Subject: DC/RF magnetron sputter coater for materials labs

Hello,

We equip university and company labs that try out thin metal and oxide films. They need a bench-free magnetron sputter coater that one trained person can run. We expect to sell 40 a year.

In one run, without venting, it must lay films of three materials, conducting or insulating. Our users keep standard 2 inch targets (50.8 x 3.18 mm). Samples are 100 mm wafers, 0.5 mm thick, and pieces down to 20 mm. They must turn at any speed from 2 to 15 rpm and reach 450 °C. Users clean a target before coating, and nothing may reach the wafer then. They want to read the thickness while it grows, and to look in through a window at least 60 mm clear each way that doesn't get coated over.

The empty chamber should reach 2e-6 mbar. Coating runs at about 1 Pa of argon, at times with oxygen.

Everything must stand in a space 1.5 m wide and 1.2 m deep, with an aisle behind. The main unit rolls through a door 1.0 m wide. A cable tray hangs at 2.1 m, and the opened machine must stay under it. Total mass: 250 kg at most. Opening the chamber may take 30 N by hand, and it must stay open by itself.

The labs have two 220 V single-phase sockets of 16 A, chilled water at 25 °C and 1 to 3 bar on 12 mm hose, and argon and oxygen at 2 bar on 1/4 inch tube. There is no compressed air. The sources' power supplies and the pressure instruments should be standard 19 inch units, so that labs can swap them.

Sources and heating must be dead whenever the chamber is open or vented, or the water fails. One stop button must shut everything down, and only a deliberate reset may bring it back.

Kind regards

# The design

**What the brief loads**

- Air presses on the chamber with 0.101 MPa. On a lid sealed at Ø320 that is 8.1 kN.
- A source at 500 W needs water: at 0.6 L/min (0.01 kg/s) it warms by 500 / (4186 x 0.01) = 12 K.
- The lid will carry three sources, their water and their leads, and one hand must lift it.

**Decisions**

1. **Three guns look down from the lid.** The wafer then lies face up and needs only light clips. Each gun leans 13°, and its target's face is 117 mm from the wafer along its axis. The axis meets the wafer 42 mm off centre, and rotation spreads the film. One 500 W DC supply and two 300 W RF supplies feed them, since an insulating target can't pass direct current.

2. **A round chamber.** A box with flat walls of 300 x 400 in 2.5 mm sheet would see over 600 MPa (0.43 x 0.101 x (300/2.5)²). A Ø320 cylinder of the same sheet sees 6.5 MPa (0.101 x 160/2.5). Without its port holes it buckles at 2.6 x 193000 x (2.5/320)^2.5 / (386/320) = 2.2 MPa. Floor, rim and lid are turned from 304 stainless. The lid is 15 mm thick inside its recess; as a supported disc it sees 13 MPa (1.24 x 0.101 x (150/15)²) before the gun holes, and under 40 even if they triple it; 304 yields at 205.

3. **The whole top opens.** A front door would need a flat frame on a curved wall, where the window belongs. A lid needs one turned ring, with a 315 x 5 O-ring held in a dovetail. Its price is that water and power must follow the lid round its hinge. A gas spring carries it: shut, 340 N x 0.1205 m = 41 N m against about 42.5 N m of weight; open at 75°, 270 N x 0.0635 m = 17 N m against 13. So it should rest at both ends. If the spring leaked, the open lid would fall on hands, so the spring has a locking tube round its rod. It latches by itself as the lid nears its stop, and then carries 13 / 0.0635 = 205 N alone, until a hand presses it aside.

4. **Pump behind, not below.** The stage's spindle, Ø62, takes the middle of the floor. A 150 mm pump opening beside it would reach 31 + 150 = 181 mm from the axis, past the shell's 157.5 mm. The 685 L/s turbopump therefore hangs 450 mm behind, under the main valve. Two folded hangers tie its base to the deck and the rear rail and are shimmed to it, so that they don't strain the chamber's neck.

5. **One valve isolates and throttles.** A separate throttle would add a flange and a drive. Here a Ø168 plate lifts 100 mm by an air cylinder with a middle stop at 10 mm. At that stop a Ø146 skirt still stands 5 mm deep in the Ø150 seat. The gap should pass about 27 L/s; 15 sccm of argon is 25.3 Pa L/s, and 25.3/27 = 0.94 Pa.

6. **Cooled copper behind the target, dry magnets.** The cathode is two brazed pieces of oxygen-free copper. Water runs in ring grooves, and a 1.4 mm copper wall parts it from the magnets. The cathode is live, so a PEEK head passes its water to plastic hose. An earthed shield 1.5 mm away leaves no room for plasma at the cathode's sides.

7. **Shutters close to the guns.** Each gun has a Ø68 blade on its own stepper, 4.5 mm under the shield's mouth, which swings 32° aside.

8. **Heat by radiation, so that the stage turns freely.** The platen is 310 stainless with a black underside. A Ø130 heater at 700 °C gives it, at 450 °C, 0.0133 m² x 35.3 kW/m² x 0.74 = 347 W. Its top and edge, even if black, would lose 279 W. Two thin shields lie under the heater.

9. **A window with a lid of its own.** A flap on a magnetic drive covers most of the glass between looks. Its shaft and baffle take the top of the view, which leaves 98 mm of width and 68 mm of height.

10. **Cabinet of slotted profile.** At 40 a year, sawn 40 x 40 bars with brackets need no welding jig and take hammer nuts wherever a panel or cable ladder needs one. The 19 inch bay is at the front left, the controls at the right, and the water joints low at the rear over a drip tray.

11. **Wired interlocks.** Two contactors in series feed guns and heater. They need a two-channel lid switch, a pressure under 0.1 mbar, a temperature limiter and water in all three guns, all wired. If water acted only through the controller, guns and heater would run on dry when that hangs, so the guns' flow switches stand in series in the line to the contactors' coils. The turbopump's flow switch acts through the controller.

**Making**

- Profiles and plain tubes: sawn; the profiles are powder-coated.
- Panels, deck and pump hangers, 5052: laser-cut and, where needed, folded. Floor pan, mounting plate and service strip stay bare.
- Shell and valve barrel: laser-cut, rolled, seamed; ports milled afterwards.
- Flanges, rims, lid and most gun pieces: turned, then milled or drilled where needed. Rims locate on a pilot lip for welding, port flanges on a socket.
- Hinge block and tongue, and the catch's two lugs: milled from block.
- Vacuum pieces: electropolished or vacuum-cleaned, except the blackened window flap and the platen's black underside. Screws in blind holes there are vented.

**Bought**

Pumps, compressor, power supplies, gauges, flow controllers, ferrofluid feedthroughs, motors, heater, viewport, thickness sensor, air cylinder, gas spring, magnets, seals, castors and controls.

**Assembly**

1. Frame, floor pan, castors, rack bars.
2. Transformer, control plate, gas units, deck.
3. Welded chamber, main valve, turbopump, hangers, foreline and gauges.
4. Spindles, heater, platen, shutters; then flap, viewport, sensor, vent valve.
5. Lid with its guns; hinge pin, gas spring, catch.
6. Gas line, right and control panels, service strip; wiring while left side and rear are open.
7. Left panel, backing pump, compressor, rack units, drip tray, water plate.
8. Remaining cables and hoses; rear door last.

**Check against the brief**

- Three materials, 50.8 x 3.18 targets: met if at least one conducts. Three insulators in one run: missed, since only two guns have RF. The rack's lowest space, 110 mm high, must take a third RF supply, with its lead, for the front gun; it may run only in place of the DC supply, to stay at 15 A. Still to be worked out are that lead's way over the lid, since the DC lead in the loom is too thin for 7 A of RF, and the change-over at the gun's one jack. Its lead will be the longest of the three, so its match and warming are to be tested.
- Samples of 100 down to 20 mm: met, with a Ø100.6 pocket and four pairs of clip holes.
- 2 to 15 rpm: met, drive sized for 20.
- 450 °C: not shown. The heat balance allows it for the platen, but a sample in vacuum stays colder; by how much has to be worked out, then measured.
- No coating during target cleaning: to be tested; the shut blade hides the shield's mouth from the whole wafer.
- Thickness during coating: met with a cool stage, by a quartz sensor. Beside a hot stage it isn't shown: the sensor's cooling pipes are capped, and must get water from the manifolds' plugged ends.
- Window 60 mm: met, 98 x 68. How clean it stays is to be tested, since the flap is 86 mm wide in a 103 mm tube.
- 2e-6 mbar: to be tested. The open valve plate stands across the middle of its inlet, which costs pumping speed; more stroke would need a taller valve. The speed that is left has to be worked out against the gas from walls and seals.
- 1 Pa: to be tested; 0.94 Pa worked out. Oxygen has its own flow controller, but the backing pump's order must still name an oil that is safe with it.
- Space 1.5 x 1.2 m: met, about 1.35 x 1.02 m with pump and compressor; the water hoses bend in what is left.
- Door 1.0 m: met, 0.86 m, or 0.92 with castors turned sideways.
- Under 2.1 m when open: met, 1.85 m at the front gun's plug.
- 250 kg: not shown. The budget is 191 kg, but small parts may bring it near 220, and the third RF supply adds 5.5; all parts have to be added up, then weighed.
- 30 N, stays open: met for the balance, about 11 N at most. The hoses' stiffness is to be tested. Shut, only 1.5 N m holds the lid down, so a spring 4% too strong would lift it; its force must be ordered closer than that, or made adjustable. If the spring leaks, its locking tube holds the open lid alone; on its way down, the lid then has its full weight, up to 42.5 / 0.37 = 115 N at its front edge. Two springs in place of one, so that a leak leaves half the force, have to be worked out.
- Sockets: 10.6 A for guns and heater and 4.4 A for the rest make 15 of 16 A, which isn't sure until the makers confirm their units' currents; the compressor takes the second.
- Water and gas: met for the connections, 12 mm and 1/4 inch. Running on 1 bar of water is to be tested: a gun should then get about 0.6 L/min, and its flow switch trips at 0.5. Air: met by the compressor.
- 19 inch units: met for 2U, with 482.6 mm fronts. Missed for the DC supply's 3U bay: its holes are 120.65 mm apart, but standard 3U fronts have them 57.15 apart, so each rack bar needs two more there.
- Dead when open, vented or dry; deliberate reset: designed in, all wired; to be proved on each machine.
- One stop button for everything: missed. It cuts guns, heater, vacuum pumps, motors and valves, but the compressor runs from its own socket, and gauges and controls stay live. A contactor in the compressor's lead, held by the stop relay, must cut it too. Its place and its control lead have to be worked out: inside the cabinet, the second socket's current would stay live behind the open isolator. Whether gauges and controls may stay live, to show the pressure, is for the buyer to say.

Film uniformity over the wafer isn't worked out and needs coating trials. Baking is limited to 120 °C.

**Four gaps before release**

The model that follows still lacks the compressor's contactor, the third RF supply, the thickness sensor's water and the standard 3U holes. All four hold up its release.

design.py (build123d, millimetres) builds the pieces and their assembly, and ends with product, the parts list, where each made piece names the folder of its shop programs. Its other words: bodies: what moves as one, the first standing still; joins: how the copies of a body hold; joints: a tree, each at 0 in the pose drawn; stops: copies that meet at the end of a range; loops: pins that close a linkage; springs: their two ends; cables: drawn only; order: each copy with the way it comes from, and how far; show: about six seconds of the product at work; carries: the load of its use; yearly: how many are made in a year; spec: the ratings, loads, sizes and flows of such a product; drives: what moves each axis; tools: tool points with their payload; harnesses: wires and cables with their ends, holds and runs, cut to length. Part 1 of 8:

FILE: design.py
"""DC/RF magnetron sputter coater: three 2 inch guns in a hinged lid, over a heated, turning stage."""
from contextlib import contextmanager
from math import ceil, cos, radians, sin, tan

from build123d import *


# ---- Standards
PITCH = {3: 0.5, 4: 0.7, 5: 0.8, 6: 1, 8: 1.25, 10: 1.5, 12: 1.75}
CORE = {3: 2.5, 4: 3.3, 5: 4.2, 6: 5, 8: 6.8, 10: 8.5, 12: 10.2}
CLEAR = {3: 3.4, 4: 4.5, 5: 5.5, 6: 6.6, 8: 9}
CAP_HEAD = {3: (5.5, 2.5), 4: (7, 3), 5: (8.5, 4), 6: (10, 5), 8: (13, 6)}  # ISO 4762: head, key
BUTTON_HEAD = {3: (5.7, 2), 4: (7.6, 2.5), 5: (9.5, 3), 6: (10.5, 4), 8: (14, 5)}  # ISO 7380: head, key
NUT = {3: (5.5, 2.4), 4: (7, 3.2), 5: (8, 4.7), 6: (10, 5.2), 8: (13, 6.8)}  # ISO 4032: flats, height
SUNK_HEAD = 2.24  # ISO 10642: head over thread
KF = {16: (30, 17.2, 20, 16), 25: (40, 26.2, 28, 24), 40: (55, 41.2, 44.5, 40)}  # ISO 2861: outside, recess, tube, bore
KF_SEAL, KF_CORD, ISO_SEAL = {16: 18, 25: 28, 40: 42}, 5, (156, 5.3)  # O-rings
KF_RIM, KF_RECESS, KF_SLOPE, RING_WEB = 3, 2.5, tan(radians(15)), 3.9
ISO_D, ISO_T, ISO_RECESS, ISO_TUBE, ISO_BORE, ISO_REACH = 180, 12, 153, 159, 150, 138  # ISO-K160
CLAW_BOLT = 10.5
# ISO 3669: outside, thickness, holes, bolt, hole, circle, recess wall, knife edge
CF = {16: (34, 7.5, 6, 4, 4.4, 27, 21.4, 18.3), 40: (70, 12.7, 6, 6, 6.7, 58.7, 48.3, 41.9), 100: (152, 20, 16, 8, 8.4, 130.3, 120.6, 115.3)}
GLAND_DEPTH, GLAND_WIDTH = 0.78, 1.3  # an O-ring's groove, in cords
DOVETAIL_MOUTH, DOVETAIL_FLANK = 0.85, 60  # in cords; degrees from the floor
KNIFE_TIP, KNIFE_FLOOR, KNIFE_SLOPE, KNIFE_RELIEF = -0.65, -1.2, tan(radians(20)), 1
SCREW_VENT = 1  # the bore of a screw whose blind hole lies in the vacuum
SOCKET, SLIP = 4, 0.1  # depth of a weld socket, and its play on a turned piece
TUBE_SCATTER, ROLLED_SLIP = 0.005, 0.8  # of a raw tube's diameter (ISO 1127 D4); a rolled shell's play on its pilots
PORT_PLAY = 0.3  # a shell's port is milled so much over its tube, which is measured first

# ---- Cabinet
FRAME_W, FRAME_D, FRAME_H, FRAME_Z, BAR = 840, 900, 920, 90, 40
SLOT_LIP, POST_THREAD = 4.5, 20
FRAME_TOP = FRAME_Z + FRAME_H
POST_X, POST_Y = (FRAME_W - BAR) / 2, (FRAME_D - BAR) / 2
INNER_X, INNER_Y = FRAME_W / 2 - BAR, FRAME_D / 2 - BAR
FRONT_Y, REAR_Y = -FRAME_D / 2, FRAME_D / 2
RAIL_Z = (FRAME_Z + BAR / 2, FRAME_TOP - BAR / 2)
SILL_Z, LINTEL_Z, MID_Z, BAY_H = FRAME_Z + BAR, FRAME_TOP - BAR, FRAME_Z + FRAME_H / 2, FRAME_H - 2 * BAR
RACK_BAY = 485
RACK_X, DIVIDER_X = RACK_BAY / 2 - INNER_X, RACK_BAY + BAR / 2 - INNER_X
CONTROL_BAY = 2 * INNER_X - RACK_BAY - BAR
CONTROL_X = INNER_X - CONTROL_BAY / 2
BEARER_X = 65
BRACKET_T, BRACKET_HOLE = 5, 24
DECK_LAP, DECK_T, SKIN_T = 4, 6, 1
DECK_Z = FRAME_TOP + DECK_T + SKIN_T
DECK_SCREWS = [(x, y) for x in (-POST_X, BEARER_X, POST_X) for y in (-330, 30, 330)]
VALVE_HOLE, VENT_HOLE, LEAD_HOLE, LEAD_HOLE_AT = 236, 50, 70, (122, 105)
FLOOR_HOLE, SPINDLE_HOLE = 250, 68  # under the chamber
SWITCH_HOLE, SWITCH_HOLE_AT = 12, (-232, 26)  # behind the chamber
SHEET, FLANGE, PANEL_SET, PANEL_GAP, CORNER_CUT = 1.5, 28, 1, 1, 44
BEND_REACH = 2  # a fold's outer radius, in thicknesses
PANEL_SCREWS = (-300, 0, 300)  # above the bay's middle
PAN_SCREWS = (-200, 200)
REAR_SPLIT, REAR_LAP = 190, 10
STRIP_SCREWS, STRIP_FLANGE = (220, 350), 16
DOOR_X, DOOR_Z, DOOR_FLANGE, DOOR_VENT_Z, DOOR_OPEN = (-386, REAR_SPLIT - 2), (262, RAIL_Z[1] + REAR_LAP), 14, 330, 120
DOOR_HINGES, DOOR_PIN, DOOR_PIN_OUT, LEAF_H, LEAF_FACE, LEAF_SCREWS = (380, 880), 6, 7, 36, -1.5, (9, 27)
LEAF_REACH = {-1: POST_X + DOOR_X[0], 1: 24}  # from the pin to the screws in the post and in the door
LOCK_AT, LOCK_D, LOCK_FLATS, LOCK_PLUG, DOOR_EARTH = (REAR_SPLIT - 26, 630), 19, 16, 13, (-300, 480)
CAM_GRIP, CAM_T, CAM_SQUARE = STRIP_FLANGE + SLIP, 2, 6
FAN_AT, FAN_PITCH, GRILLE_SLOT, GRILLE_PITCH, GRILLE_SLOTS = (275, 720), 105, 7, 9, 12
WATER_PLATE_TOP, WATER_PLATE_T, WATER_PLATE_SCREWS, WATER_PLATE_POST = DOOR_Z[0] - 2, 3, (-330, -190, 160), 240
CASTOR_PLATE_T, CASTOR_BOLT, WHEEL_D, WHEEL_W, TRAIL, CASTOR_TURN = 10, 36, 72, 28, 45, -25
CASTOR_H, FORK_NOSE, FORK_HEEL = FRAME_Z - CASTOR_PLATE_T, 30, 24

# ---- Rack (IEC 60297 width and holes) and controls
RACK_W, RACK_HOLES, RACK_T, RACK_EDGE, RACK_GAP, CHASSIS_W = 482.6, 465.1, 3, 8, 1, 430
RACK_BAR_W, RACK_BAR_D, RACK_BAR_BOLTS = 16, 25, (-360, -50, 50, 360)
RACK = {"lower": (SILL_Z, 110), "turbo": (240, 100), "gauge": (340, 90), "dc": (430, 136),  # foot and height of each front
        "rf 1": (566, 92), "rf 2": (658, 92), "blank": (750, 92), "upper": (842, 128)}
RACK_U, RACK_END_HOLE, FILLER_T = 44.45, 6.35, 2  # each bay has the holes of the 2U or 3U front that it takes
RF_SCREEN = (21, 118, 19, 78)  # left, right, foot, top
DC_METERS, DC_KNOBS, DC_HANDLE_X = ((-180, -93, 74, 117), (-180, -93, 16, 59)), ((-25, 64), (122, 64)), 213
DC_SCREWS, DC_LAMP, RF_SCREW = [(x, 10) for x in (-170, -90, 90, 170)], (-140, 66.5), (69, 88.5)
GAUGE_X, GAUGE_WINDOW_W, GAUGE_KEYPAD_W, GAUGE_Y = (-108, 3, 114), 112, 87, (14, 67)
TURBO_KEYS, TURBO_STOP_KEY, TURBO_KEY_Y, TURBO_HANDLE_X = (-101, -58, 4), -27, 28, 221
GLASS_W, GLASS_H, SCREEN_LAMP = 158, 100, (88, 10)
SCREEN_Z, SCREEN_CUT, SCREEN_STUDS, STOP_Z, STOP_HOLE = 842, (164, 120), (180, 130), 706, 22.3

# ---- Chamber; places on it are measured from its axis
CHAMBER_X, CHAMBER_Y = -122, -130
SHELL_D, WALL, RIM_D, MOUTH_D = 320, 2.5, 348, 300
FLOOR_T, SHELL_H, RIM_T, LID_T = 16, 386, 18, 18
FLOOR_Z = DECK_Z + FLOOR_T
RIM_Z = FLOOR_Z + SHELL_H
LID_Z = RIM_Z + RIM_T
LID_TOP = LID_Z + LID_T
SHELL_BORE = SHELL_D - 2 * WALL
PILOT_H = 2
LID_RING, LID_RECESS = (315, 5), 3
FLOOR_BOLT_R = 155
WINDOW_Z, WINDOW_FACE, WINDOW_TUBE, WINDOW_VIEW, LEAK_GROOVE_TURN = 1247, 200, 108, 100, 135
FLAP_Y, FLAP_RISE, FLAP_FACE, FLAP_TUBE, FLAP_W, FLAP_T, FLAP_SCREWS, FLAP_FLAT = 165, 22, 112, 12, 86, 1, (-25, 25), 2
FLAP_OPEN, FLAP_PIN, FLAP_PIN_R = 90, 3, 11  # the stop pin in its drive
SENSOR_Z, SENSOR_TURN, SENSOR_FACE, SENSOR_TUBE, SENSOR_PIPES, SENSOR_REACH = 1170, 45, 190, 38, (-5, 5), 158
VENT_Z, VENT_FACE, VENT_REACH, VENT_PITCH = 1086, 194, 40, 2
NECK_Z, VALVE_OFF = 1165, 450
NECK_FACE = VALVE_OFF - ISO_REACH - RING_WEB
SHELL_PORTS = ((WINDOW_TUBE, 270, WINDOW_Z), (ISO_TUBE, 90, NECK_Z), (KF[16][2], 0, VENT_Z), (SENSOR_TUBE, SENSOR_TURN, SENSOR_Z))  # tube, angle, height
WINDOW_REACH, NECK_REACH, BRANCH_REACH = WINDOW_FACE - CF[100][1] + SOCKET, NECK_FACE - ISO_T + SOCKET, ISO_REACH - ISO_T + SOCKET  # axis to a tube's end
PORT_START = 155  # where the small side ports end inside
FLOOR_PORTS = {"rough": (-63, 72), "ion": (58, 76), "pirani": (-37, -88), "heater": (37, -88)}
HOOD_D, HOOD_H, HOOD_ROOF, HOOD_SPIGOT, HOOD_BORE, HOOD_WINDOW, HOOD_WINDOW_Z = 36, 25, 3, 10, 20, 12, 13
GAS_PORT, GAS_TUBE, GAS_WALL, GAS_SOCKET = (95, 10), 6.35, 0.9, 6.4
FLOOR_EARTH, LID_EARTH, HINGE_EARTH, EARTH_THREAD = (68, -28), (-55, 150), (-35, 10), 10.5  # the hinge's is measured from its pin
HINGE_Y, HINGE_Z, HINGE_PIN, KNUCKLE_R, HEEL, TONGUE_W, HINGE_W, LID_OPEN = 196, 1441, 12, 14, 16, 50, 90, 75
KNUCKLE_ROUND, HINGE_LEDGE, HINGE_GAP, BUSH_D, HINGE_FOOT = 4, LID_Z - HINGE_Z - 2, TONGUE_W + 0.4, HINGE_PIN + 2, -HEEL - 12
CATCH_Y, CATCH_Z, CATCH_W, CATCH_END, CATCH_PIN, CATCH_SLOT = 190, 1428, 24, 202, 8, 9.4
CATCH_EYE, EYE_ROOM = 18, 9.5  # DIN 444 M8
CATCH_PIN_L, CATCH_PIN_SEAT, CATCH_KNOCK_OUT, CLEVIS_ROOT, FORK_ROOT, CATCH_ROOT_R = 22, CATCH_PIN - 0.02, 4, 11.5, 6, 3.5
CATCH_TURNS, CATCH_OFF = 8, 15  # until the knob clears the fork of a lid that its seal raises, and until it leaves the bolt
CLEVIS_LEDGE = CATCH_Z - RIM_Z - 4  # the open bolt lies on it
GUARD_R, GUARD_TURN, GUARD_D, GUARD_L, GUARD_MAGNET_L, GUARD_Z, GUARD_GAP = 190, 160, 12, 55, 20, LID_Z - 9, 3  # the lid's switch
GUARD_LUG_W, GUARD_LUG_T, GUARD_LUG_Z = 24, 3, (RIM_Z + 1, LID_Z + 6)
STRUT_X, STRUT_TOP, STRUT_FOOT, BALL_RISE = 192, (75, LID_Z + LID_T / 2), (35, 1168), 13
STRUT_TUBE, STRUT_END, STRUT_POST_D = 220, 25, 14
STRUT_SEAT, STRUT_SEAT_D, STRUT_THREAD, STRUT_PAD_D, STRUT_STROKE, STRUT_SPARE = 150, STRUT_POST_D + SLIP, 14, 28, 140, 4
STRUT_LINE = Vector(0, STRUT_TOP[0] - STRUT_FOOT[0], STRUT_TOP[1] - STRUT_FOOT[1])
STRUT_LOCK_D, STRUT_LOCK_BORE, STRUT_LOCK_H, STRUT_LOCK_FLOOR = 27, 24, 142, 3  # it ends 1.6 under the strut's tube when the lid is open

# ---- Guns; heights run along the stem from the top of the flange
GUN_TURNS, GUN_R, GUN_TILT = (30, 150, 270), 103, 13
GUN_FLANGE_D, GUN_FLANGE_T, GUN_BOLT_R, GUN_HOLE, GUN_RING, GUN_BOLT_SEAT = 100, 10, 41, 46, (54, 3), 3.5
STEM_D, STEM_WALL, STEM_BORE, STEM_RING = 19.05, 1.5, 16, (19, 2.5)
COLLAR_D, COLLAR_FOOT, COLLAR_H, COLLAR_TOP, COLLAR_THREAD, COLLAR_SEAT, COLLAR_GLAND = 32, -14, 54, 64, 28, 58, 23
STEM_CLEAR, STEM_SOCKET, FINE_PITCH, RELIEF = 19.3, 19.2, 1, 1.6  # quick coupling for a 3/4 inch tube; a relief lies so far under its thread
NUT_D, NUT_FOOT, NUT_SEAT, NUT_TOP = 36, 55, 66, 73
STOP_COLLAR_D, STOP_COLLAR_H = 32, 6
SPRING_WIRE, SPRING_COIL, SPRING_GROOVE, SPRING_GROOVE_W, COLLAR_SPRING_Z, FOOT_SPRING_Z = 0.25, 1.9, 22.4, 2, 52, 3  # the contact springs round the stem
FOOT_D, FOOT_Z, CAN_D, CAN_BORE, CAN_Z, CAN_TOP, CAN_ROOF, CAN_THREAD = 41, 105, 38, 31, 119, 186, 4, 32
JACK_OFF, JACK_THREAD, JACK_PIN, JACK_H = 3.5, 12, 2, 21
PIN_CLEAR, PIN_SOCKET, SOCKET_SEAT = JACK_PIN + 0.2, 3.5, 3.6
WATER_D, WATER_BORE, WATER_Z, WATER_START, WATER_LEAD, WATER_R, WATER_BEND, WATER_TAIL = 4, 2.5, 176, 17, 10, 27, 54, 64
WATER_CORNER, WATER_WAY = Vector(WATER_LEAD + WATER_R * tan(radians(WATER_BEND / 2)), 0), Vector(cos(radians(WATER_BEND)), 0, -sin(radians(WATER_BEND)))
WATER_END = WATER_CORNER + WATER_WAY * (WATER_TAIL + WATER_CORNER.X - WATER_LEAD)
NIPPLE_D, NIPPLE_SEAT, NIPPLE_SEAT_D, NIPPLE_THREAD, NIPPLE_CLEAR = 8.8, 14.5, 8.5, 7.5, 10
RISER_BORE, RISER_FIT, RISER_SEAT = 2.4, WATER_D + 0.05, WATER_D + 0.1
RISER_RING, RISER_GLAND, RISER_WAY, CROSS_WAY = (WATER_D, 1.5), 6.3, 3, 2.5
RISER_OFF, RISER_TOP, HEAD_D, HEAD_Z, HEAD_ROOM = 4, 172, CAN_BORE - 0.2, 162, 1
CONTACT_D, CONTACT_T, HEAD_SCREW_R, HEAD_SCREW_TURN, HEAD_GRIP, HEAD_SCREW_ROOM = 24, 10, 9, 25, 6, 6
BASE_TOP, BASE_T, INSULATOR_T, CAP_T, CATHODE_T = -88, 16, 5, 24, 19
WATER_GROOVES, WATER_GROOVE_W, WATER_DEPTH, WATER_PORT, WATER_PORT_R = (20, 30), 2.5, 9.5, 8, 12.5  # behind the race track
CAP_SPIGOT, CAP_WAY_W, CAP_WAY_DEPTH, RISER_DEPTH, FACE_VENT, FACE_VENT_DEPTH = 2, 5, 3, 12, 1.5, 0.5
BASE_Z = BASE_TOP - BASE_T
CAP_TOP = BASE_Z - INSULATOR_T
CATHODE_Z = CAP_TOP - CAP_T - CATHODE_T
CATHODE_D, DARK_SPACE, SHIELD_T, SHIELD_DROP, CHIMNEY_D, CHIMNEY_H = 68, 1.5, 1.5, 1.3, 56, 9
BASE_D, BASE_PLAY, BASE_LEAD = CATHODE_D + 2 * DARK_SPACE, 0.2, 2.5
TARGET_D, TARGET_T, CLAMP_T, CLAMP_BORE = 50.8, 3.18, 5, 47  # 2 inch target
MAGNET_D, MAGNET_BORE, POLE_D, MAGNET_H, YOKE_T = 46, 36, 14, 12, 3
MAGNET_ROOM, MAGNET_PLAY = MAGNET_H + 0.3, 0.25  # the magnets stand back, so that the target lies on copper alone
YOKE_ROOM, YOKE_FLOOR = MAGNET_D + 0.2, MAGNET_ROOM + 1.4  # a copper wall parts the magnets from the water
CATHODE_BOLT_R, CLAMP_BOLT_R, COVER_BOLT_R, CATHODE_RING, SLEEVE_SEAT = 25, 29.75, 26, (24, 2.5), 8
SLEEVE_HOLE, SLEEVE_ROOM, GUN_BOLT_ROOM, GUN_BOLT_DEPTH = 7, 11, 11, 10

# ---- Stage, shutters and their spindles
SHAFT_D, SHAFT_END, SHAFT_FLATS, SHAFT_KEY_H = 10, -60, 8, 1.3
SHAFT_CLEAR, CLIP_GROOVE, CLIP_GROOVE_W, CLIP_GROOVE_Z = SHAFT_D + 2, 9.6, 1.1, -4  # DIN 471
SPINDLE_D, SPINDLE_H, SPINDLE_BOLT_R, SPINDLE_RING = 62, 40, 26, (24, 2.5)
QUILL_D, QUILL_BELLY, QUILL_SHOULDERS = 15, 20, (-33, -11)  # the hollow shaft of a ferrofluid feedthrough
LANTERN_H, LANTERN_FLANGE, MOTOR_W, MOTOR_HOLES = 46, 7, 42.3, 31  # NEMA 17
LANTERN_WINDOW, WINDOW_DROP, MOTOR_SCREW_ROOM, MOTOR_SCREW_Z = 18, 28.5, 6.5, -20
MOTOR_SHAFT, MOTOR_FLAT = {"Stage": 8, "Shutter": 5}, 0.5  # diameters, and the depth of their flats
HUB_SCREW_Z = -SPINDLE_H - WINDOW_DROP - SHAFT_END
PLATEN_D, PLATEN_T, PLATEN_TOP, WAFER_D, WAFER_T, POCKET_H = 140, 6, 1200, 100, 0.525, 0.4
CLIP_RADII, NOTCH_W, NOTCH_DEPTH, NOTCH_R = (65, 54, 42, 28), 12, 1.5, 44  # the clips' holes, for samples of 100, 76, 51 and 20
CLIP_T, CLIP_W, CLIP_FOOT, CLIP_CREST, CLIP_RISE, CLIP_FALL, CLIP_BEND, CLIP_FREE = 0.3, 8, 4, 11, 15, 10, 1.5, 4.5
HEATER_D, HEATER_T, HEATER_POST_R, HEATER_PINS = 130, 5, 55, ((8, -42), (22, -36))
THERMOCOUPLE_AT, POCKET_D, PLATEN_SINK, PLATEN_SLOT = (10, -24), WAFER_D + 0.6, 1, SHAFT_KEY_H - 0.1
POST_D, POST_FLATS, POST_VENT = 10, (8, 8, 16), 1.5
TRAY_Z, TRAY_D, TRAY_T, SPACER_H, FOIL_T, SKIRT_T, SKIRT_H = 1150, 146, 2, 11, 0.5, 1, 48
HEATER_Z = TRAY_Z + TRAY_T + 3 * SPACER_H + 2 * FOIL_T
SHUTTER_R, SHUTTER_LEAD, SHUTTER_Z, SHUTTER_SWING, BLADE_D, BLADE_R, BLADE_T = 130, 60, 1288, 32, 68, 58, 1.5  # shut, a blade hides its chimney's mouth from the whole wafer
BLADE_ARM = Vector(BLADE_R * cos(radians(SHUTTER_LEAD)) - SHUTTER_R, -BLADE_R * sin(radians(SHUTTER_LEAD)))

# ---- Main valve and pumps
VALVE_Y, VALVE_Z = CHAMBER_Y + VALVE_OFF, NECK_Z - ISO_REACH
BARREL_D, SEAT_H, BARREL_H, BONNET_D, VALVE_RIM_T, BONNET_T, BONNET_BOLT_R = 180, 35, 192, 200, 8, 15, 95.5
SEAT_Z = VALVE_Z + SEAT_H
BONNET_Z = SEAT_Z + BARREL_H + VALVE_RIM_T
BARREL_BORE = BARREL_D - 2 * WALL
POPPET_D, POPPET_T, POPPET_BOSS, POPPET_RING, BONNET_RING, VALVE_STROKE = 168, 10, 28, (154, 4), (175, 3), 100
BELLOWS_D, BELLOWS_BORE, ROD_D = 48, 35, 20
BELLOWS_SEAT, POPPET_ENTRY, SPANNER_HOLE, SPANNER_R = 1.5, 7.5, 6, 20
BREATHER_W, BREATHER_DEPTH, BREATHER_R = 3, 6, 54
# Throttling, the plate's skirt still stands in the seat's bore, and the gap passes 27 l/s, within 5% for a millimetre of lift: 15 sccm of argon give 1e-2 mbar
THROTTLE_LIFT, THROTTLE_GAP, THROTTLE_SKIRT, THROTTLE_WALL = 10, 2, 15, 3
VALVE_MOUTH, BONNET_SPIGOT, THROTTLE_D = POPPET_D + 2, 2, ISO_BORE - 2 * THROTTLE_GAP
PISTON_Z, PISTON_T = 20, 24  # in the cylinder, with the valve shut
END_RING_H, WELD_LIP, LIP_NECK, LIP_RELIEF = 8, 0.3, 45, 2
END_RING_Z = (SEAT_Z + POPPET_BOSS - BELLOWS_SEAT, BONNET_Z + BELLOWS_SEAT)
BELLOWS_Z, BELLOWS_H = END_RING_Z[0] + END_RING_H, END_RING_Z[1] - END_RING_Z[0] - 2 * END_RING_H
ROD_TIP = END_RING_Z[0] - BONNET_Z - BONNET_T
CYLINDER_W, CYLINDER_H, CYLINDER_CAP, CYLINDER_BOLTS, CYLINDER_GRIP = 94, 166, 34, 72, 152
SPARE_FACE, PURGE_TURN, PURGE_Z, PURGE_D = 146, -35, 1090, 12
BARREL_PORTS = ((ISO_TUBE, 270, NECK_Z), (KF[40][2], 90, NECK_Z), (PURGE_D, PURGE_TURN, PURGE_Z))
TURBO_H, TURBO_PORT, TURBO_DROP, KF25_REACH, SMALL_STROKE = 250, 113, 170, 50, 10
TURBO_Z = VALVE_Z - RING_WEB
TURBO_BOLTS, TURBO_THREAD, TURBO_WATER = 100, 16, (35, -35)  # in the pump's base
HANGER_T, HANGER_W, HANGER_FLANGE, HANGER_EDGE, HANGER_TOE, HANGER_SCREWS = 4, 180, 32, 19, 14, (-75, -25, 25, 75)
HANGERS = {"Front": (VALVE_Y - 149, FRAME_TOP), "Rear": (POST_Y + HANGER_EDGE, LINTEL_Z)}  # y of the back, z of the top
LINE_X, LINE_Y, LINE_Z = CHAMBER_X - TURBO_PORT - RING_WEB - KF25_REACH, CHAMBER_Y + FLOOR_PORTS["rough"][1], TURBO_Z - TURBO_DROP
PORT_Z, BACKING_Z = LINE_Z + KF25_REACH + RING_WEB, LINE_Z - 3 * KF25_REACH - RING_WEB
HOSE_D, HOSE_R, HOSE_Z, HOSE_HOLE = 30, 50, 320, 44
PUMP_AT, PUMP_TOP, PUMP_INLET_X, PUMP_INLET_Z = (-640, -280), 182, 38, 215
COMPRESSOR_AT, TANK_D, TANK_Z, DRAIN_Z, BLOWER_Y, BLOWER_Z = (-805, -40), 166, 102, 36, 120, 308
SWITCH_Y, SWITCH_Z, COCK_X, COCK_L = 34, TANK_Z + TANK_D / 2 + 27, 14, 52
COCK_END, AIR_Y, AIR_Z = COMPRESSOR_AT[0] + COCK_X + COCK_L, COMPRESSOR_AT[1] + SWITCH_Y, SWITCH_Z - 12
AIR_HOSE, HOSE_GRIP = 6, 14

# ---- Services; places on the mounting plate are (y, z)
PLATE_T, PLATE_Y, PLATE_EDGES, PLATE_SCREWS, PLATE_EARTH = 2, 160, (-90, 380), (0, 320), (365, 250)
PLATE_X = INNER_X - PLATE_T
DIN_Z, DUCT_Z, DIN_L, DIN_H, DIN_SCREWS = (215, 415, 625), (303, 525, 719), 400, 7.5, (-30, 350)
DUCT_W, DUCT_H, DUCT_WALL, DUCT_PITCH, DUCT_SLOT, TRUNK_W, TRUNK_L, TRUNK_Z, TRUNK_SCREWS = 40, 80, 1.2, 25, 12, 40, 500, 500, (270, 730)
TRUNK_Y = PLATE_Y - (DIN_L + TRUNK_W) / 2 - 2 * DUCT_WALL
# Rail devices: width, height, depth, height of the nose, depth of the shoulders, terminals in a row
CASES = {"Breaker": (35.6, 85, 68, 45, 44, 2), "Contactor": (45, 85, 97, 51, 68, 5), "Heater relay": (22.5, 100, 110, 60, 70, 2), "Control supply": (40, 125, 113, 105, 70, 4),
         "Safety relay": (45, 100, 114, 60, 70, 7), "Temperature limiter": (22.5, 100, 70, 60, 55, 3), "PLC": (110, 100, 70, 60, 55, 20),
         "Analogue module": (45, 100, 70, 60, 55, 6), "Thickness monitor": (22.5, 100, 70, 60, 55, 4), "Terminal row": (62.4, 47.7, 42, 25, 31.5, 12),
         "Fuse terminal": (8.2, 72, 60, 40, 42, 1)}
DEVICES = {**{f"X{k}": ("Terminal row", 65 * (k - 1), 0) for k in range(1, 6)},  # piece, y, rail
           "Q1": ("Breaker", 335, 1), "Q2": ("Breaker", 285, 1), "Q3": ("Breaker", 235, 1), "K1": ("Contactor", 185, 1), "K6": ("Contactor", 135, 1), "K2": ("Contactor", 85, 1),
           "K3": ("Heater relay", 42, 1), "G1": ("Control supply", 0, 1), "K4": ("Safety relay", 337, 2), "K5": ("Safety relay", 290, 2), "F1": ("Temperature limiter", 254, 2),
           "A1": ("PLC", 185, 2), "A2": ("Analogue module", 107, 2), "F2": ("Fuse terminal", 75, 2), "X6": ("Terminal row", 35, 2), "A3": ("Thickness monitor", -15, 2),
           "X7": ("Terminal row", 325, 0)}
WIRE_ENTRY, PLC_PORT, MONITOR_PORT, SENSOR_SOCKET = 14, (35, 0, CASES["PLC"][2] + 2), (0, 15, CASES["Thickness monitor"][2] + 14), (12, 0, -30)  # a terminal's mouth lies so far under its screw
BOARD_AT, BOARD_W, BOARD_H, BOARD_T, BOARD_ROUND, BOARD_HOLE, STANDOFF_H = (60, 795), 160, 100, 1.6, 2, 3.2, 10
BOARD_POSTS, MOTOR_PLUGS = [(x, y) for x in (-75, 0, 75) for y in (-45, 45)], ("J3", "J4", "J5", "J6")
BOARD_PLUGS = {"J1": (-48, -39), "J2": (48, -40), **dict(zip(MOTOR_PLUGS, [(x, 40) for x in (-51, -17, 17, 51)]))}
PILOT_AT, PILOT_HOLES, PILOT_PITCH, PILOT_ROWS, ISLAND_H, PILOT_END, PILOT_AXIS, MAIN_PILOT = (270, 790), 120, 19, 18, 62, 67, 14, 3
ISLAND_BASE, ISLAND_SCREWS = 22, [(side * PILOT_HOLES / 2, side * 20.5) for side in (-1, 1)]
CYLINDER_PILOTS = ((MAIN_PILOT, 0), (MAIN_PILOT, 1), (MAIN_PILOT + 1, 1))  # station and row of the outlets that open, shut and throttle the main valve
CARRIER_T, CARRIER_W, CARRIER_ENDS, CARRIER_SCREWS, CLINCH_HOLE = 3, 54, (-42, 158), [(x, y) for x in (-20, 115) for y in (-21, 21)], 5.4
GAS_Z, GAS_AXIS, GAS_GRIP, GAS_BEND, FITTING_REACH = (860, 920), 12.7, 12, 15, 25
FLOW_Y, FLOW_L, FLOW_HOLES, SHUTOFF_L, SHUTOFF_HOLES, GAS_LINK = 310, 124, ((-34.5, -9), (34.5, 9)), 62, ((-9, -9), (9, 9)), 74
GAS_GAP = GAS_LINK - 2 * GAS_GRIP
SHUTOFF_Y = FLOW_Y - FLOW_L / 2 - GAS_GAP - SHUTOFF_L / 2
GAS_TEE_Y = SHUTOFF_Y - SHUTOFF_L / 2 - GAS_GAP - FITTING_REACH
GAS_X, GAS_LOOP_Y = PLATE_X - CARRIER_T - GAS_AXIS, -185
GAS_BRANCH = (GAS_GRIP + GAS_GAP + FITTING_REACH, GAS_Z[1] - GAS_Z[0] - FITTING_REACH + GAS_GRIP)  # legs, corner to corner
GAS_LINE = (GAS_TEE_Y - FITTING_REACH + GAS_GRIP - GAS_LOOP_Y, GAS_X - CHAMBER_X - GAS_PORT[0], CHAMBER_Y + GAS_PORT[1] - FITTING_REACH + GAS_GRIP - GAS_LOOP_Y)
RESET_AT, ISOLATOR_AT, INLET_AT, OUTLET_AT, EARTH_AT = (270, 625), (270, 560), (270, 460), (270, 340), (290, 410)  # on the rear strip: x, z
SOCKET_CUT, SOCKET_HOLES, SOCKET_OUT, SOCKET_PINS = (33, 25), 44, 3, ((-6.5, -4), (0, 4), (6.5, -4))  # IEC 60320 C19 and C20
MANIFOLD_X, MANIFOLD_Z, MANIFOLD_L, MANIFOLD_W, MANIFOLD_PORTS, MANIFOLD_SCREWS = -255, (160, 210), 156, 25, (-54, -18, 18, 54), (-36, 36)
MANIFOLD_H, MANIFOLD_GALLERY, MANIFOLD_WAY, MANIFOLD_HOLE = 40, 11, 7, 22
MAIN_HOSE, MAIN_BORE, WATER_VALVE_L, WATER_VALVE_LEAD, CHECK_VALVE_L, LIMITER_H = 12, 8, 52, (62, 0, 30), 36, 34  # the chiller's hoses are 12 x 9
GROMMET_AT, GROMMET_HOLE = (MANIFOLD_X + 115, MANIFOLD_Z[0]), 10  # for the water valve's lead: x, z
DRIP_TRAY_AT, DRIP_TRAY, DRIP_TRAY_H, DRIP_TRAY_T, LEAK_SWITCH_AT, LEAK_SWITCH_H = (-190, 323), (300, 170), 30, 1.5, (-70, 380), 42
TRANSFORMER_AT, TRANSFORMER_D, TRANSFORMER_H, TRANSFORMER_BOX, TRANSFORMER_ENDS = (295, -250), 140, 65, 90, {"primary": 17, "secondary": -17}  # on the floor pan
PIPE_THREAD, PIPE_PITCH, PIPE_CORE, UNION_HOLE, UNION_OUT = 13.16, 1.337, 11.8, 14, 12  # G1/4
GUN_PANEL_AT, GUN_PANEL_W, GUN_PANEL_OUT, GUN_PANEL_H, GUN_PANEL_T = (-288, 105), 120, 56, 200, 3  # behind the chamber: the middle of its fold
GUN_PANEL_MID, GUN_PANEL_PITCH, GUN_PANEL_CUT, GUN_PANEL_SCREWS, GUN_PANEL_HEAD = 30, 34, (32, 94), (20, 108), 96
LOOM_TIE_Z, WATER_HOLE, WATER_HOLE_AT = GUN_PANEL_H - 15, 28, (-208, 105)  # the hoses pass the deck beside the panel
DECK_PORT = (GUN_PANEL_AT[0] + GUN_PANEL_MID, GUN_PANEL_AT[1])
SADDLES, SADDLE_H, SADDLE_SEAT, SADDLE_THREAD = (((0, 15), 90), ((-8, 152), 115)), 9, 3, 8  # on the lid: place, and the way of the loom
ELBOW_AXIS, ELBOW_REACH, REDUCER_L, REDUCER_GRIP = 11, 28, 24, 10
UNION_IN, FITTING_H, SWITCH_H, SWITCH_LEAD, PUSH_IN, FLOW_H, SHUTOFF_H = 20, 20, 62, (0, 18, 34), 14, 128, 72
N_THREAD, N_PITCH, N_GRIP, N_IN, N_OUT, N_PLUG, N_FLAT = 15.88, 1.058, 6, 22, 20, 38, 6.8  # N series, 5/8-24
RESET_L, ISOLATOR_L, SOCKET_L, SOCKET_FLANGE, SOCKET_PITCH, FAN_W, FAN_T = 45, 60, 26, 4, 10, 120, 25

# ---- Cable ways and sockets
LADDER_Y, LADDER_W, LADDER_FOOT, LADDER_EDGE, LADDER_STILE, LADDER_SCREWS = (10, 220), 120, 26, 12, 14, (-30, 30)
LADDER_X, LADDER_H, LADDER_Z = BEARER_X + LADDER_FOOT / 2, LINTEL_Z - FRAME_Z, (LINTEL_Z + FRAME_Z) / 2
RUNG_Z, RUNG_H, LANE, TIE_BRIDGE, TIE_SLOT = range(200, 901, 100), 24, 28, 8, (3, 6)
MOUNT_W, MOUNT_H, LUG_T, WASHER_T, GATHER_X, FRAME_EARTH_Y = 20, 5, 2, 1, 240, -130
RACK_DEPTH = {"turbo": 300, "gauge": 240, "dc": 340, "rf 1": 300, "rf 2": 300}
RACK_MAINS, RACK_CONTROL, RACK_OUTPUTS, OUTPUT_L = (176, 4), (90, 5), (20, -20, -60), 12  # x, and how far each stands out
SCREEN_DEPTH, SCREEN_PORTS, STOP_DEPTH, STOP_BLOCK = 39, {"power": 50, "data": 10}, 47, 15
GAUGES = {"pirani": (28, 33, 85), "ion": (55, 60, 155)}  # neck, width, height
MOTOR_SOCKET, GEARBOX_L, MOTOR_L = (13, 6), 32, 40  # off the axis, height
TURBO_SOCKET, VALVE_PORT = (100, 135, -215), (-23, 0, -110)
CYLINDER_PORTS = ((18, 20), (18, CYLINDER_H - 24), (34, 12))  # to open, shut and throttle: x, z
REED_Y, REEDS = 49, [(x, PISTON_Z + PISTON_T / 2 + lift) for x, lift in ((-4, 0), (-4, VALVE_STROKE), (4, THROTTLE_LIFT))]  # level with the piston's middle: x, z
FEEDTHROUGH_R, FEEDTHROUGH_TIP, FEEDTHROUGH_L = 7.5, FLOOR_Z + 25, 30

UP, DOWN, LEFT, RIGHT, FRONT, BACK = (0, 0, 1), (0, 0, -1), (-1, 0, 0), (1, 0, 0), (0, -1, 0), (0, 1, 0)
CUT = Mode.SUBTRACT
ON_FLOOR = (Align.CENTER, Align.CENTER, Align.MIN)


# ======== Features

def at(point, z=UP, x=None):
    """A place: its origin, the way of its z and, if it matters, of its x."""
    return Plane(origin=point, z_dir=z, x_dir=x or (BACK if abs(Vector(z).normalized().X) > 0.999 else RIGHT if abs(Vector(z).X) < 1e-6 else None)).location


def polar(radius, angle, z=0):
    return Vector(radius * cos(radians(angle)), radius * sin(radians(angle)), z)


def outline(points, plane=Plane.XY, radius=0):
    with BuildSketch(plane) as sketch:
        with BuildLine():
            Polyline(*points, close=True)
        make_face()
        if radius:
            fillet(sketch.vertices(), radius)
    return sketch.sketch


def turned(*points, mode=Mode.ADD):
    """Revolves (diameter, z) points about z."""
    revolve(outline([(d / 2, z) for d, z in points], Plane.XZ), Axis.Z, mode=mode)


def prism(points, plane, start, end, radius=0, mode=Mode.ADD):
    extrude(outline(points, plane.offset(start), radius), end - start, dir=plane.z_dir, mode=mode)


def rod(d, start, end, mode=Mode.ADD):
    way = Vector(end) - Vector(start)
    with Locations(at(start, way)):
        Cylinder(d / 2, way.length, align=ON_FLOOR, mode=mode)


def disc(d, z0, z1, mode=Mode.ADD):
    rod(d, (0, 0, min(z0, z1)), (0, 0, max(z0, z1)), mode)


def bore(d, z0, z1):
    disc(d, z0, z1, CUT)


def block(x0, x1, y0, y1, z0, z1, radius=0, mode=Mode.ADD):
    """A box; radius rounds its edges along z."""
    box = Solid.make_box(abs(x1 - x0), abs(y1 - y0), abs(z1 - z0), Plane((min(x0, x1), min(y0, y1), min(z0, z1))))
    add(box.fillet(radius, box.edges().filter_by(Axis.Z)) if radius else box, mode=mode)


def slab(w, h, z0, z1, radius=0, mode=Mode.ADD):
    block(-w / 2, w / 2, -h / 2, h / 2, z0, z1, radius, mode)


def hexagon(flats, z0, z1, mode=Mode.ADD):
    corners = [polar(flats / 2 / cos(radians(30)), a, z0) for a in range(0, 360, 60)]
    add(Solid.extrude(Face(Wire.make_polygon(corners)), (0, 0, z1 - z0)), mode=mode)


def tapped(d, z, depth):
    """A blind thread from the face at z, downward if depth is positive; the drill runs on 1.5 pitches."""
    bore(d, z, z - depth)
    bore(CORE[d], z, z - depth - 1.5 * PITCH[d] * (1 if depth > 0 else -1))


def countersunk(d, z, depth):
    """A clearance hole for an ISO 10642 screw whose head is flush with the face at z."""
    with Locations(at((0, 0, z), DOWN if depth > 0 else UP)):
        Cone(SUNK_HEAD * d / 2, CLEAR[d] / 2, (SUNK_HEAD * d - CLEAR[d]) / 2, align=ON_FLOOR, mode=CUT)
        bore(CLEAR[d], 0, abs(depth))


def gland(ring, dovetail=False):
    """The groove of an O-ring (bore, cord): its width at the mouth and at the floor, and its depth."""
    depth = round(GLAND_DEPTH * ring[1], 1)
    mouth = round((DOVETAIL_MOUTH if dovetail else GLAND_WIDTH) * ring[1], 1)
    return mouth, mouth + dovetail * 2 * depth / tan(radians(DOVETAIL_FLANK)), depth


def ring_groove(ring, z, way=-1, dovetail=False):
    """An O-ring's groove in the face at z."""
    middle, (mouth, root, depth) = sum(ring), gland(ring, dovetail)
    turned((middle - mouth, z), (middle + mouth, z), (middle + root, z + way * depth), (middle - root, z + way * depth), mode=CUT)


def lead_in(d, z, length):
    """A cone of 20 degrees into the bore d from its mouth at z, upward if length is positive."""
    turned((0, z), (d + 2 * abs(length) * tan(radians(20)), z), (d, z + length), (0, z + length), mode=CUT)


def weld_fit(d):
    """The hole that takes every raw tube of that size."""
    return d + ceil(10 * TUBE_SCATTER * d) / 10


def annulus(inner, outer, z0, z1):
    turned((inner, z0), (outer, z0), (outer, z1), (inner, z1), mode=CUT)


def milled_slot(width, start, end, z0, z1):
    """A round-ended slot between two centres."""
    middle = (Vector(start) + Vector(end)) / 2
    with BuildSketch(Plane.XY.offset(z0)) as slot:
        SlotCenterPoint(middle, Vector(end), width)
    extrude(slot.sketch, z1 - z0, dir=UP, mode=CUT)


def flats(across, z0, z1):
    """Two flats on a shaft, looking along y."""
    with GridLocations(0, 2 * across, 1, 2):
        slab(2 * across, across, z0, z1, mode=CUT)


def pipe(points, radius, d, clear=0):
    """Sweeps a tube along straights joined by bends."""
    with BuildLine() as path:
        if len(points) > 2:
            FilletPolyline(*points, radius=radius)
        else:
            Line(*points)
    with BuildSketch(Plane(origin=points[0], z_dir=Vector(points[1]) - Vector(points[0]))) as section:
        Circle(d / 2)
        if clear:
            Circle(clear / 2, mode=CUT)
    sweep(section.sketch, path.wire())


def lobes(d, count, scallop, z0, z1):
    """Finger scallops round a knob."""
    with PolarLocations(d / 2 + 0.36 * scallop, count):
        bore(scallop, z0, z1)


def tube(d, clear, length):
    with BuildPart() as piece:
        disc(d, 0, length)
        if clear:
            bore(clear, 0, length)
    return piece.part


def kf_stub(size, length):
    """A KF flange with its face on z = 0 and its tube below."""
    outside, recess, neck, clear = KF[size]
    with BuildPart() as stub:
        turned((recess, 0), (outside, 0), (outside, -KF_RIM), (neck, -KF_RIM - KF_SLOPE * (outside - neck) / 2), (neck, -length),
               (clear, -length), (clear, -KF_RECESS), (recess, -KF_RECESS))
    return stub.part


def iso_flange():
    """An ISO-K160 flange with its face on z = 0, and the claw groove in its back."""
    turned((ISO_RECESS, 0), (ISO_D, 0), (ISO_D, -ISO_T), (ISO_D - 5, -ISO_T), (ISO_D - 5, 2 - ISO_T), (ISO_D - 15, 2 - ISO_T),
           (ISO_D - 15, -ISO_T), (ISO_BORE, -ISO_T), (ISO_BORE, -4.5), (ISO_RECESS, -4.5))


def cf_flange(size, clear, threaded=False):
    """A CF flange with its face on z = 0."""
    outside, thick, count, bolt, hole, circle, wall, knife = CF[size]
    flank = lambda d: (d, KNIFE_TIP - KNIFE_SLOPE * (d - knife) / 2)
    relief = wall - 2 * KNIFE_RELIEF  # the flank runs out into a groove along the wall
    turned((wall, 0), (outside, 0), (outside, -thick), (clear, -thick), (clear, KNIFE_FLOOR), (knife - 0.4, KNIFE_FLOOR), flank(knife), flank(relief),
           (relief, flank(wall)[1]), flank(wall))
    with PolarLocations(circle / 2, count, 180 / count):
        bore(bolt if threaded else hole, 0, -thick)


def push_in(depth):
    """A push-in fitting for the 6 mm hose on z = 0, and its way into the body."""
    disc(12, 0, PUSH_IN)
    bore(AIR_HOSE - 2, -depth, PUSH_IN)


def fold(length, leg, thick=SHEET):
    """A bend along y and the leg that rises from it: the sheet lies on z = 0 toward -x, the leg's outside is x = 0."""
    reach = BEND_REACH * thick
    with BuildPart() as bend:
        with BuildSketch(Plane.XZ):
            with Locations((-reach, reach)):
                Circle(reach)
                Circle(reach - thick, mode=CUT)
                Rectangle(reach, reach, align=(Align.MIN, Align.MAX), mode=Mode.INTERSECT)
            with Locations((0, reach)):
                Rectangle(thick, leg - reach, align=(Align.MAX, Align.MIN))
        extrude(amount=length / 2, both=True)
    return bend.part


# ======== Standard parts

def make_cap_screw(d, length):
    with BuildPart() as screw:
        disc(d, -length, 0)
        disc(CAP_HEAD[d][0], 0, d)
        hexagon(CAP_HEAD[d][1], 0.45 * d, d, CUT)
    return screw.part


def make_button_screw(d, length):
    head, key = BUTTON_HEAD[d]
    with BuildPart() as screw:
        disc(head, 0, 0.55 * d)
        fillet(screw.edges().sort_by(Axis.Z)[-1], 0.45 * d)
        disc(d, -length, 0)
        hexagon(key, 0.2 * d, d, CUT)
    return screw.part


def make_sunk_screw(d, length):
    with BuildPart() as screw:
        turned((0, 0), (SUNK_HEAD * d, 0), (d, (1 - SUNK_HEAD) * d / 2), (d, -length), (0, -length))
        hexagon(BUTTON_HEAD[d][1], -0.44 * d, 0, CUT)
    return screw.part


def make_vented_screw(make, d, length):
    with BuildPart() as screw:
        add(make(d, length))
        bore(SCREW_VENT, -length, d)
    return screw.part


def make_set_screw(d, length):
    with BuildPart() as screw:
        disc(d, -length, 0)
        hexagon(d / 2, -d / 2, 0, CUT)
    return screw.part


def make_nut(d):
    flats, high = NUT[d]
    with BuildPart() as nut:
        hexagon(flats, 0, high)
        bore(d, 0, high)
    return nut.part


def make_hammer_nut(d):
    with BuildPart() as nut:
        prism([(-9.5, 0), (-9.5, -2.5), (-7, -5), (7, -5), (9.5, -2.5), (9.5, 0)], Plane.YZ, -3.9, 3.9)
        disc(19.4, -5, 0, Mode.INTERSECT)
        disc(7.8, 0, 2.2)
        bore(d, -5, 2.2)
    return nut.part


def make_o_ring(clear, cord):
    with BuildPart() as ring:
        Torus((clear + cord) / 2, cord / 2)
    return ring.part


def make_dowel(d, length):
    return tube(d, 0, length)


def make_kf_ring(size):
    lip = KF[size][1] - 0.2
    with BuildPart() as ring:
        disc(lip, -RING_WEB / 2 - 2, RING_WEB / 2 + 2)
        disc(KF_SEAL[size], -RING_WEB / 2, RING_WEB / 2)
        bore(lip - 2, -5, 5)
    return ring.part


def make_kf_seal(size):
    return make_o_ring(KF_SEAL[size], KF_CORD)


def kf_half(size, side):
    """Half a hinged KF clamp, on that side of y = 0: its knuckle lies at -x, its lug at +x."""
    outside, _, neck, _ = KF[size]
    flank = lambda d: RING_WEB / 2 + KF_RIM + KF_SLOPE * (outside - d) / 2
    rim, root, clear = outside / 2 + 5, outside + 4, neck + 3
    disc(2 * rim, -8, 8)
    block(rim - 4, rim + 11, -8, 8, -6, 6, 2)
    block(-2 * rim, 2 * rim, side * 0.5, side * 2 * rim, -8, 8, mode=Mode.INTERSECT)
    rod(9, (-rim - 2, 0, 0), (-rim - 2, 0, side * 6))
    rod(9.4, (-rim - 2, 0, 0), (-rim - 2, 0, -side * 8), CUT)
    turned((0, -8), (clear, -8), (clear, -flank(clear)), (root, -flank(root)), (root, flank(root)), (clear, flank(clear)), (clear, 8), (0, 8), mode=CUT)
    return rim + 6


def make_kf_clamp(size):
    with BuildPart() as half:
        bolt = kf_half(size, 1)
        rod(5, (bolt, 0.5, 0), (bolt, -18, 0))  # swing bolt
    return half.part


def make_kf_strap(size):
    with BuildPart() as half:
        bolt = kf_half(size, -1)
        rod(10, (bolt, -8, 0), (bolt, -15, 0))  # wing nut
        block(bolt - 1.5, bolt + 1.5, -20, -11, -10, 10)
        rod(5, (bolt, 0, 0), (bolt, -20, 0), CUT)
    return half.part


def make_iso_ring():
    with BuildPart() as ring:
        disc(ISO_RECESS - 0.3, -RING_WEB / 2 - 2, RING_WEB / 2 + 2)
        disc(ISO_SEAL[0], -RING_WEB / 2, RING_WEB / 2)
        bore(ISO_BORE - 1, -5, 5)
    return ring.part


def make_iso_seal():
    return make_o_ring(*ISO_SEAL)


def claw(side):
    """One jaw of a double claw clamp; the origin lies on the flanges' rim, between their faces."""
    groove = RING_WEB / 2 + ISO_T - 2
    jaw = [(0.8, groove + 2.3), (-3.2, groove + 2.3), (-3.2, groove), (-6.5, groove), (-6.5, groove + 7), (-3, groove + 9), (20, groove + 9), (20, 1), (0.8, 1)]
    prism([(x, side * z) for x, z in jaw], Plane.XZ, -10, 10)
    return groove + 9


def make_claw_bolt():
    with BuildPart() as jaw:
        back = claw(1)
        with Locations((CLAW_BOLT, 0, 0)):
            disc(10, -back - 2, back)
            hexagon(16, back, back + 6.5)
    return jaw.part


def make_claw_nut():
    with BuildPart() as jaw:
        back = claw(-1)
        rod(10, (CLAW_BOLT, 0, 0), (CLAW_BOLT, 0, -back), CUT)
    return jaw.part


def make_cf_gasket(size):
    wall, knife = CF[size][6:]
    clear = {16: 16, 40: 37, 100: 101.8}[size]
    bite = [(clear, 1), (knife - 0.26, 1), (knife, 0.65), (knife + 1.93, 1), (wall - 0.15, 1)]
    with BuildPart() as gasket:
        turned(*bite, *[(d, -z) for d, z in reversed(bite)])
    return gasket.part


# ======== Cabinet

def slotted_bar(length):
    """Light profile 40 x 40, slot 8, along z."""
    face = BAR / 2
    half = [(4.1, face), (4.1, face - SLOT_LIP), (6.5, face - SLOT_LIP), (6.5, face - 2), (10.3, face - 2), (10.3, 11.8), (4.8, 6.3)]
    with BuildPart() as bar:
        with BuildSketch():
            RectangleRounded(BAR, BAR, 3)
            Circle(CORE[8] / 2, mode=CUT)
            with PolarLocations(0, 4):
                Polygon(*[(-x, y) for x, y in half], *reversed(half), align=None, mode=CUT)
            with GridLocations(30, 30, 2, 2):
                Rectangle(6.4, 6.4, mode=CUT)
        extrude(amount=length)
    return bar.part


def make_post():
    with BuildPart() as post:
        add(slotted_bar(FRAME_H))
        bore(8, 0, POST_THREAD)
        bore(8, FRAME_H - POST_THREAD, FRAME_H)
    return post.part


def make_cross_rail():
    return slotted_bar(2 * INNER_X)


def make_side_rail():
    return slotted_bar(2 * INNER_Y)


def make_divider():
    return slotted_bar(BAY_H)

def make_corner_bracket():
    with BuildPart() as bracket:
        prism([(0, 0), (38, 0), (38, BRACKET_T), (BRACKET_T, 38), (0, 38)], Plane.XZ, -14, 14)
        block(BRACKET_T, 38, -11, 11, BRACKET_T, 38, mode=CUT)
        rod(CLEAR[6], (BRACKET_HOLE, 0, 0), (BRACKET_HOLE, 0, BRACKET_T), CUT)
        rod(CLEAR[6], (0, 0, BRACKET_HOLE), (BRACKET_T, 0, BRACKET_HOLE), CUT)
    return bracket.part


def make_castor_plate():
    """The origin is the castor's axis; +x and +y point out of the frame's corner."""
    with BuildPart() as plate:
        prism([(32, 32), (-48, 32), (-48, 8), (8, -48), (32, -48)], Plane.XY, 0, CASTOR_PLATE_T, 6)
        bore(12, 0, CASTOR_PLATE_T)
        with Locations((BAR / 2, BAR / 2)):
            countersunk(8, 0, -CASTOR_PLATE_T)
        with Locations((-CASTOR_BOLT, BAR / 2), (BAR / 2, -CASTOR_BOLT)):
            countersunk(6, 0, -CASTOR_PLATE_T)
    return plate.part


def make_castor_stem():
    with BuildPart() as stem:
        disc(12, CASTOR_H, FRAME_Z - 0.5)
        hexagon(40, CASTOR_H - 5, CASTOR_H)
        turned((0, CASTOR_H - 5), (46, CASTOR_H - 5), (50, CASTOR_H - 8), (50, CASTOR_H - 11), (12, CASTOR_H - 11), (12, CASTOR_H - 17), (18, CASTOR_H - 17),
               (18, CASTOR_H - 20), (0, CASTOR_H - 20))
    return stem.part


def make_castor_fork():
    axle, cheek, crown = WHEEL_D / 2, WHEEL_W / 2 + 8, CASTOR_H - 11
    with BuildPart() as rim:  # a rolled rim round the nose of each cheek
        with Locations(*[at((side * (cheek - 1), -TRAIL, axle), RIGHT) for side in (-1, 1)]):
            Torus(FORK_NOSE - 1.5, 2.5)
        block(-2 * cheek, 2 * cheek, -TRAIL, 0, 0, CASTOR_H, mode=CUT)
    with BuildPart() as fork:
        with BuildSketch(Plane.YZ) as side:
            Polygon((-TRAIL - FORK_NOSE, axle - FORK_NOSE), (0, axle - FORK_NOSE), (FORK_HEEL, 16), (FORK_HEEL, axle + FORK_NOSE), (-TRAIL - FORK_NOSE, axle + FORK_NOSE), align=None)
            fillet(side.vertices().filter_by_position(Axis.X, -1, FORK_HEEL + 1), 12)
            fillet(side.vertices().group_by(Axis.X)[0], FORK_NOSE - 1)
        extrude(amount=cheek, both=True)
        fillet(fork.faces().filter_by(Axis.X).edges(), 4)
        with Locations(at((0, -TRAIL, axle), RIGHT)), PolarLocations(0, 3, -45, 180):
            block(0, FORK_NOSE - 5, -3, 3, -cheek - 1.5, cheek + 1.5, 2.5)  # ribs
        add(rim.part)
        disc(46, crown - 8, crown)
        rod(WHEEL_D + 10, (-WHEEL_W / 2 - 0.3, -TRAIL, axle), (WHEEL_W / 2 + 0.3, -TRAIL, axle), CUT)
        rod(10, (-cheek - 2, -TRAIL, axle), (cheek + 2, -TRAIL, axle))
        bore(12.1, crown - 6, crown)
        bore(18.2, crown - 9.1, crown - 5.9)
    return fork.part


def make_castor_wheel():
    with BuildPart() as wheel:
        disc(WHEEL_D, -WHEEL_W / 2, WHEEL_W / 2)
        fillet(wheel.edges().filter_by(GeomType.CIRCLE), 4)
        bore(10.1, -WHEEL_W / 2, WHEEL_W / 2)
    return wheel.part


def vent_slots(columns, rows, thick):
    with BuildSketch() as slots:
        with GridLocations(60, 14, columns, rows):
            SlotOverall(48, 5)
    return extrude(slots.sketch, thick, mode=Mode.PRIVATE)


def make_floor_pan():
    with BuildPart() as pan:
        slab(2 * (POST_X + REAR_LAP), 2 * (POST_Y + REAR_LAP), 0, SHEET)
        with GridLocations(2 * INNER_X, 2 * INNER_Y, 2, 2):
            slab(100, 100, 0, SHEET, 5, CUT)
        with Locations(*[(side * POST_X, s) for side in (-1, 1) for s in PAN_SCREWS], *[(s, side * POST_Y) for side in (-1, 1) for s in PAN_SCREWS]):
            bore(CLEAR[5], 0, SHEET)
        with Locations(*[(BEARER_X, y + off) for y in LADDER_Y for off in LADDER_SCREWS]):
            bore(CLEAR[5], 0, SHEET)
        with Locations(TRANSFORMER_AT):
            bore(CLEAR[8], 0, SHEET)
        slots = vent_slots(5, 6, SHEET)
        with Locations((RACK_X, 0)):
            add(slots, mode=CUT)
    return pan.part
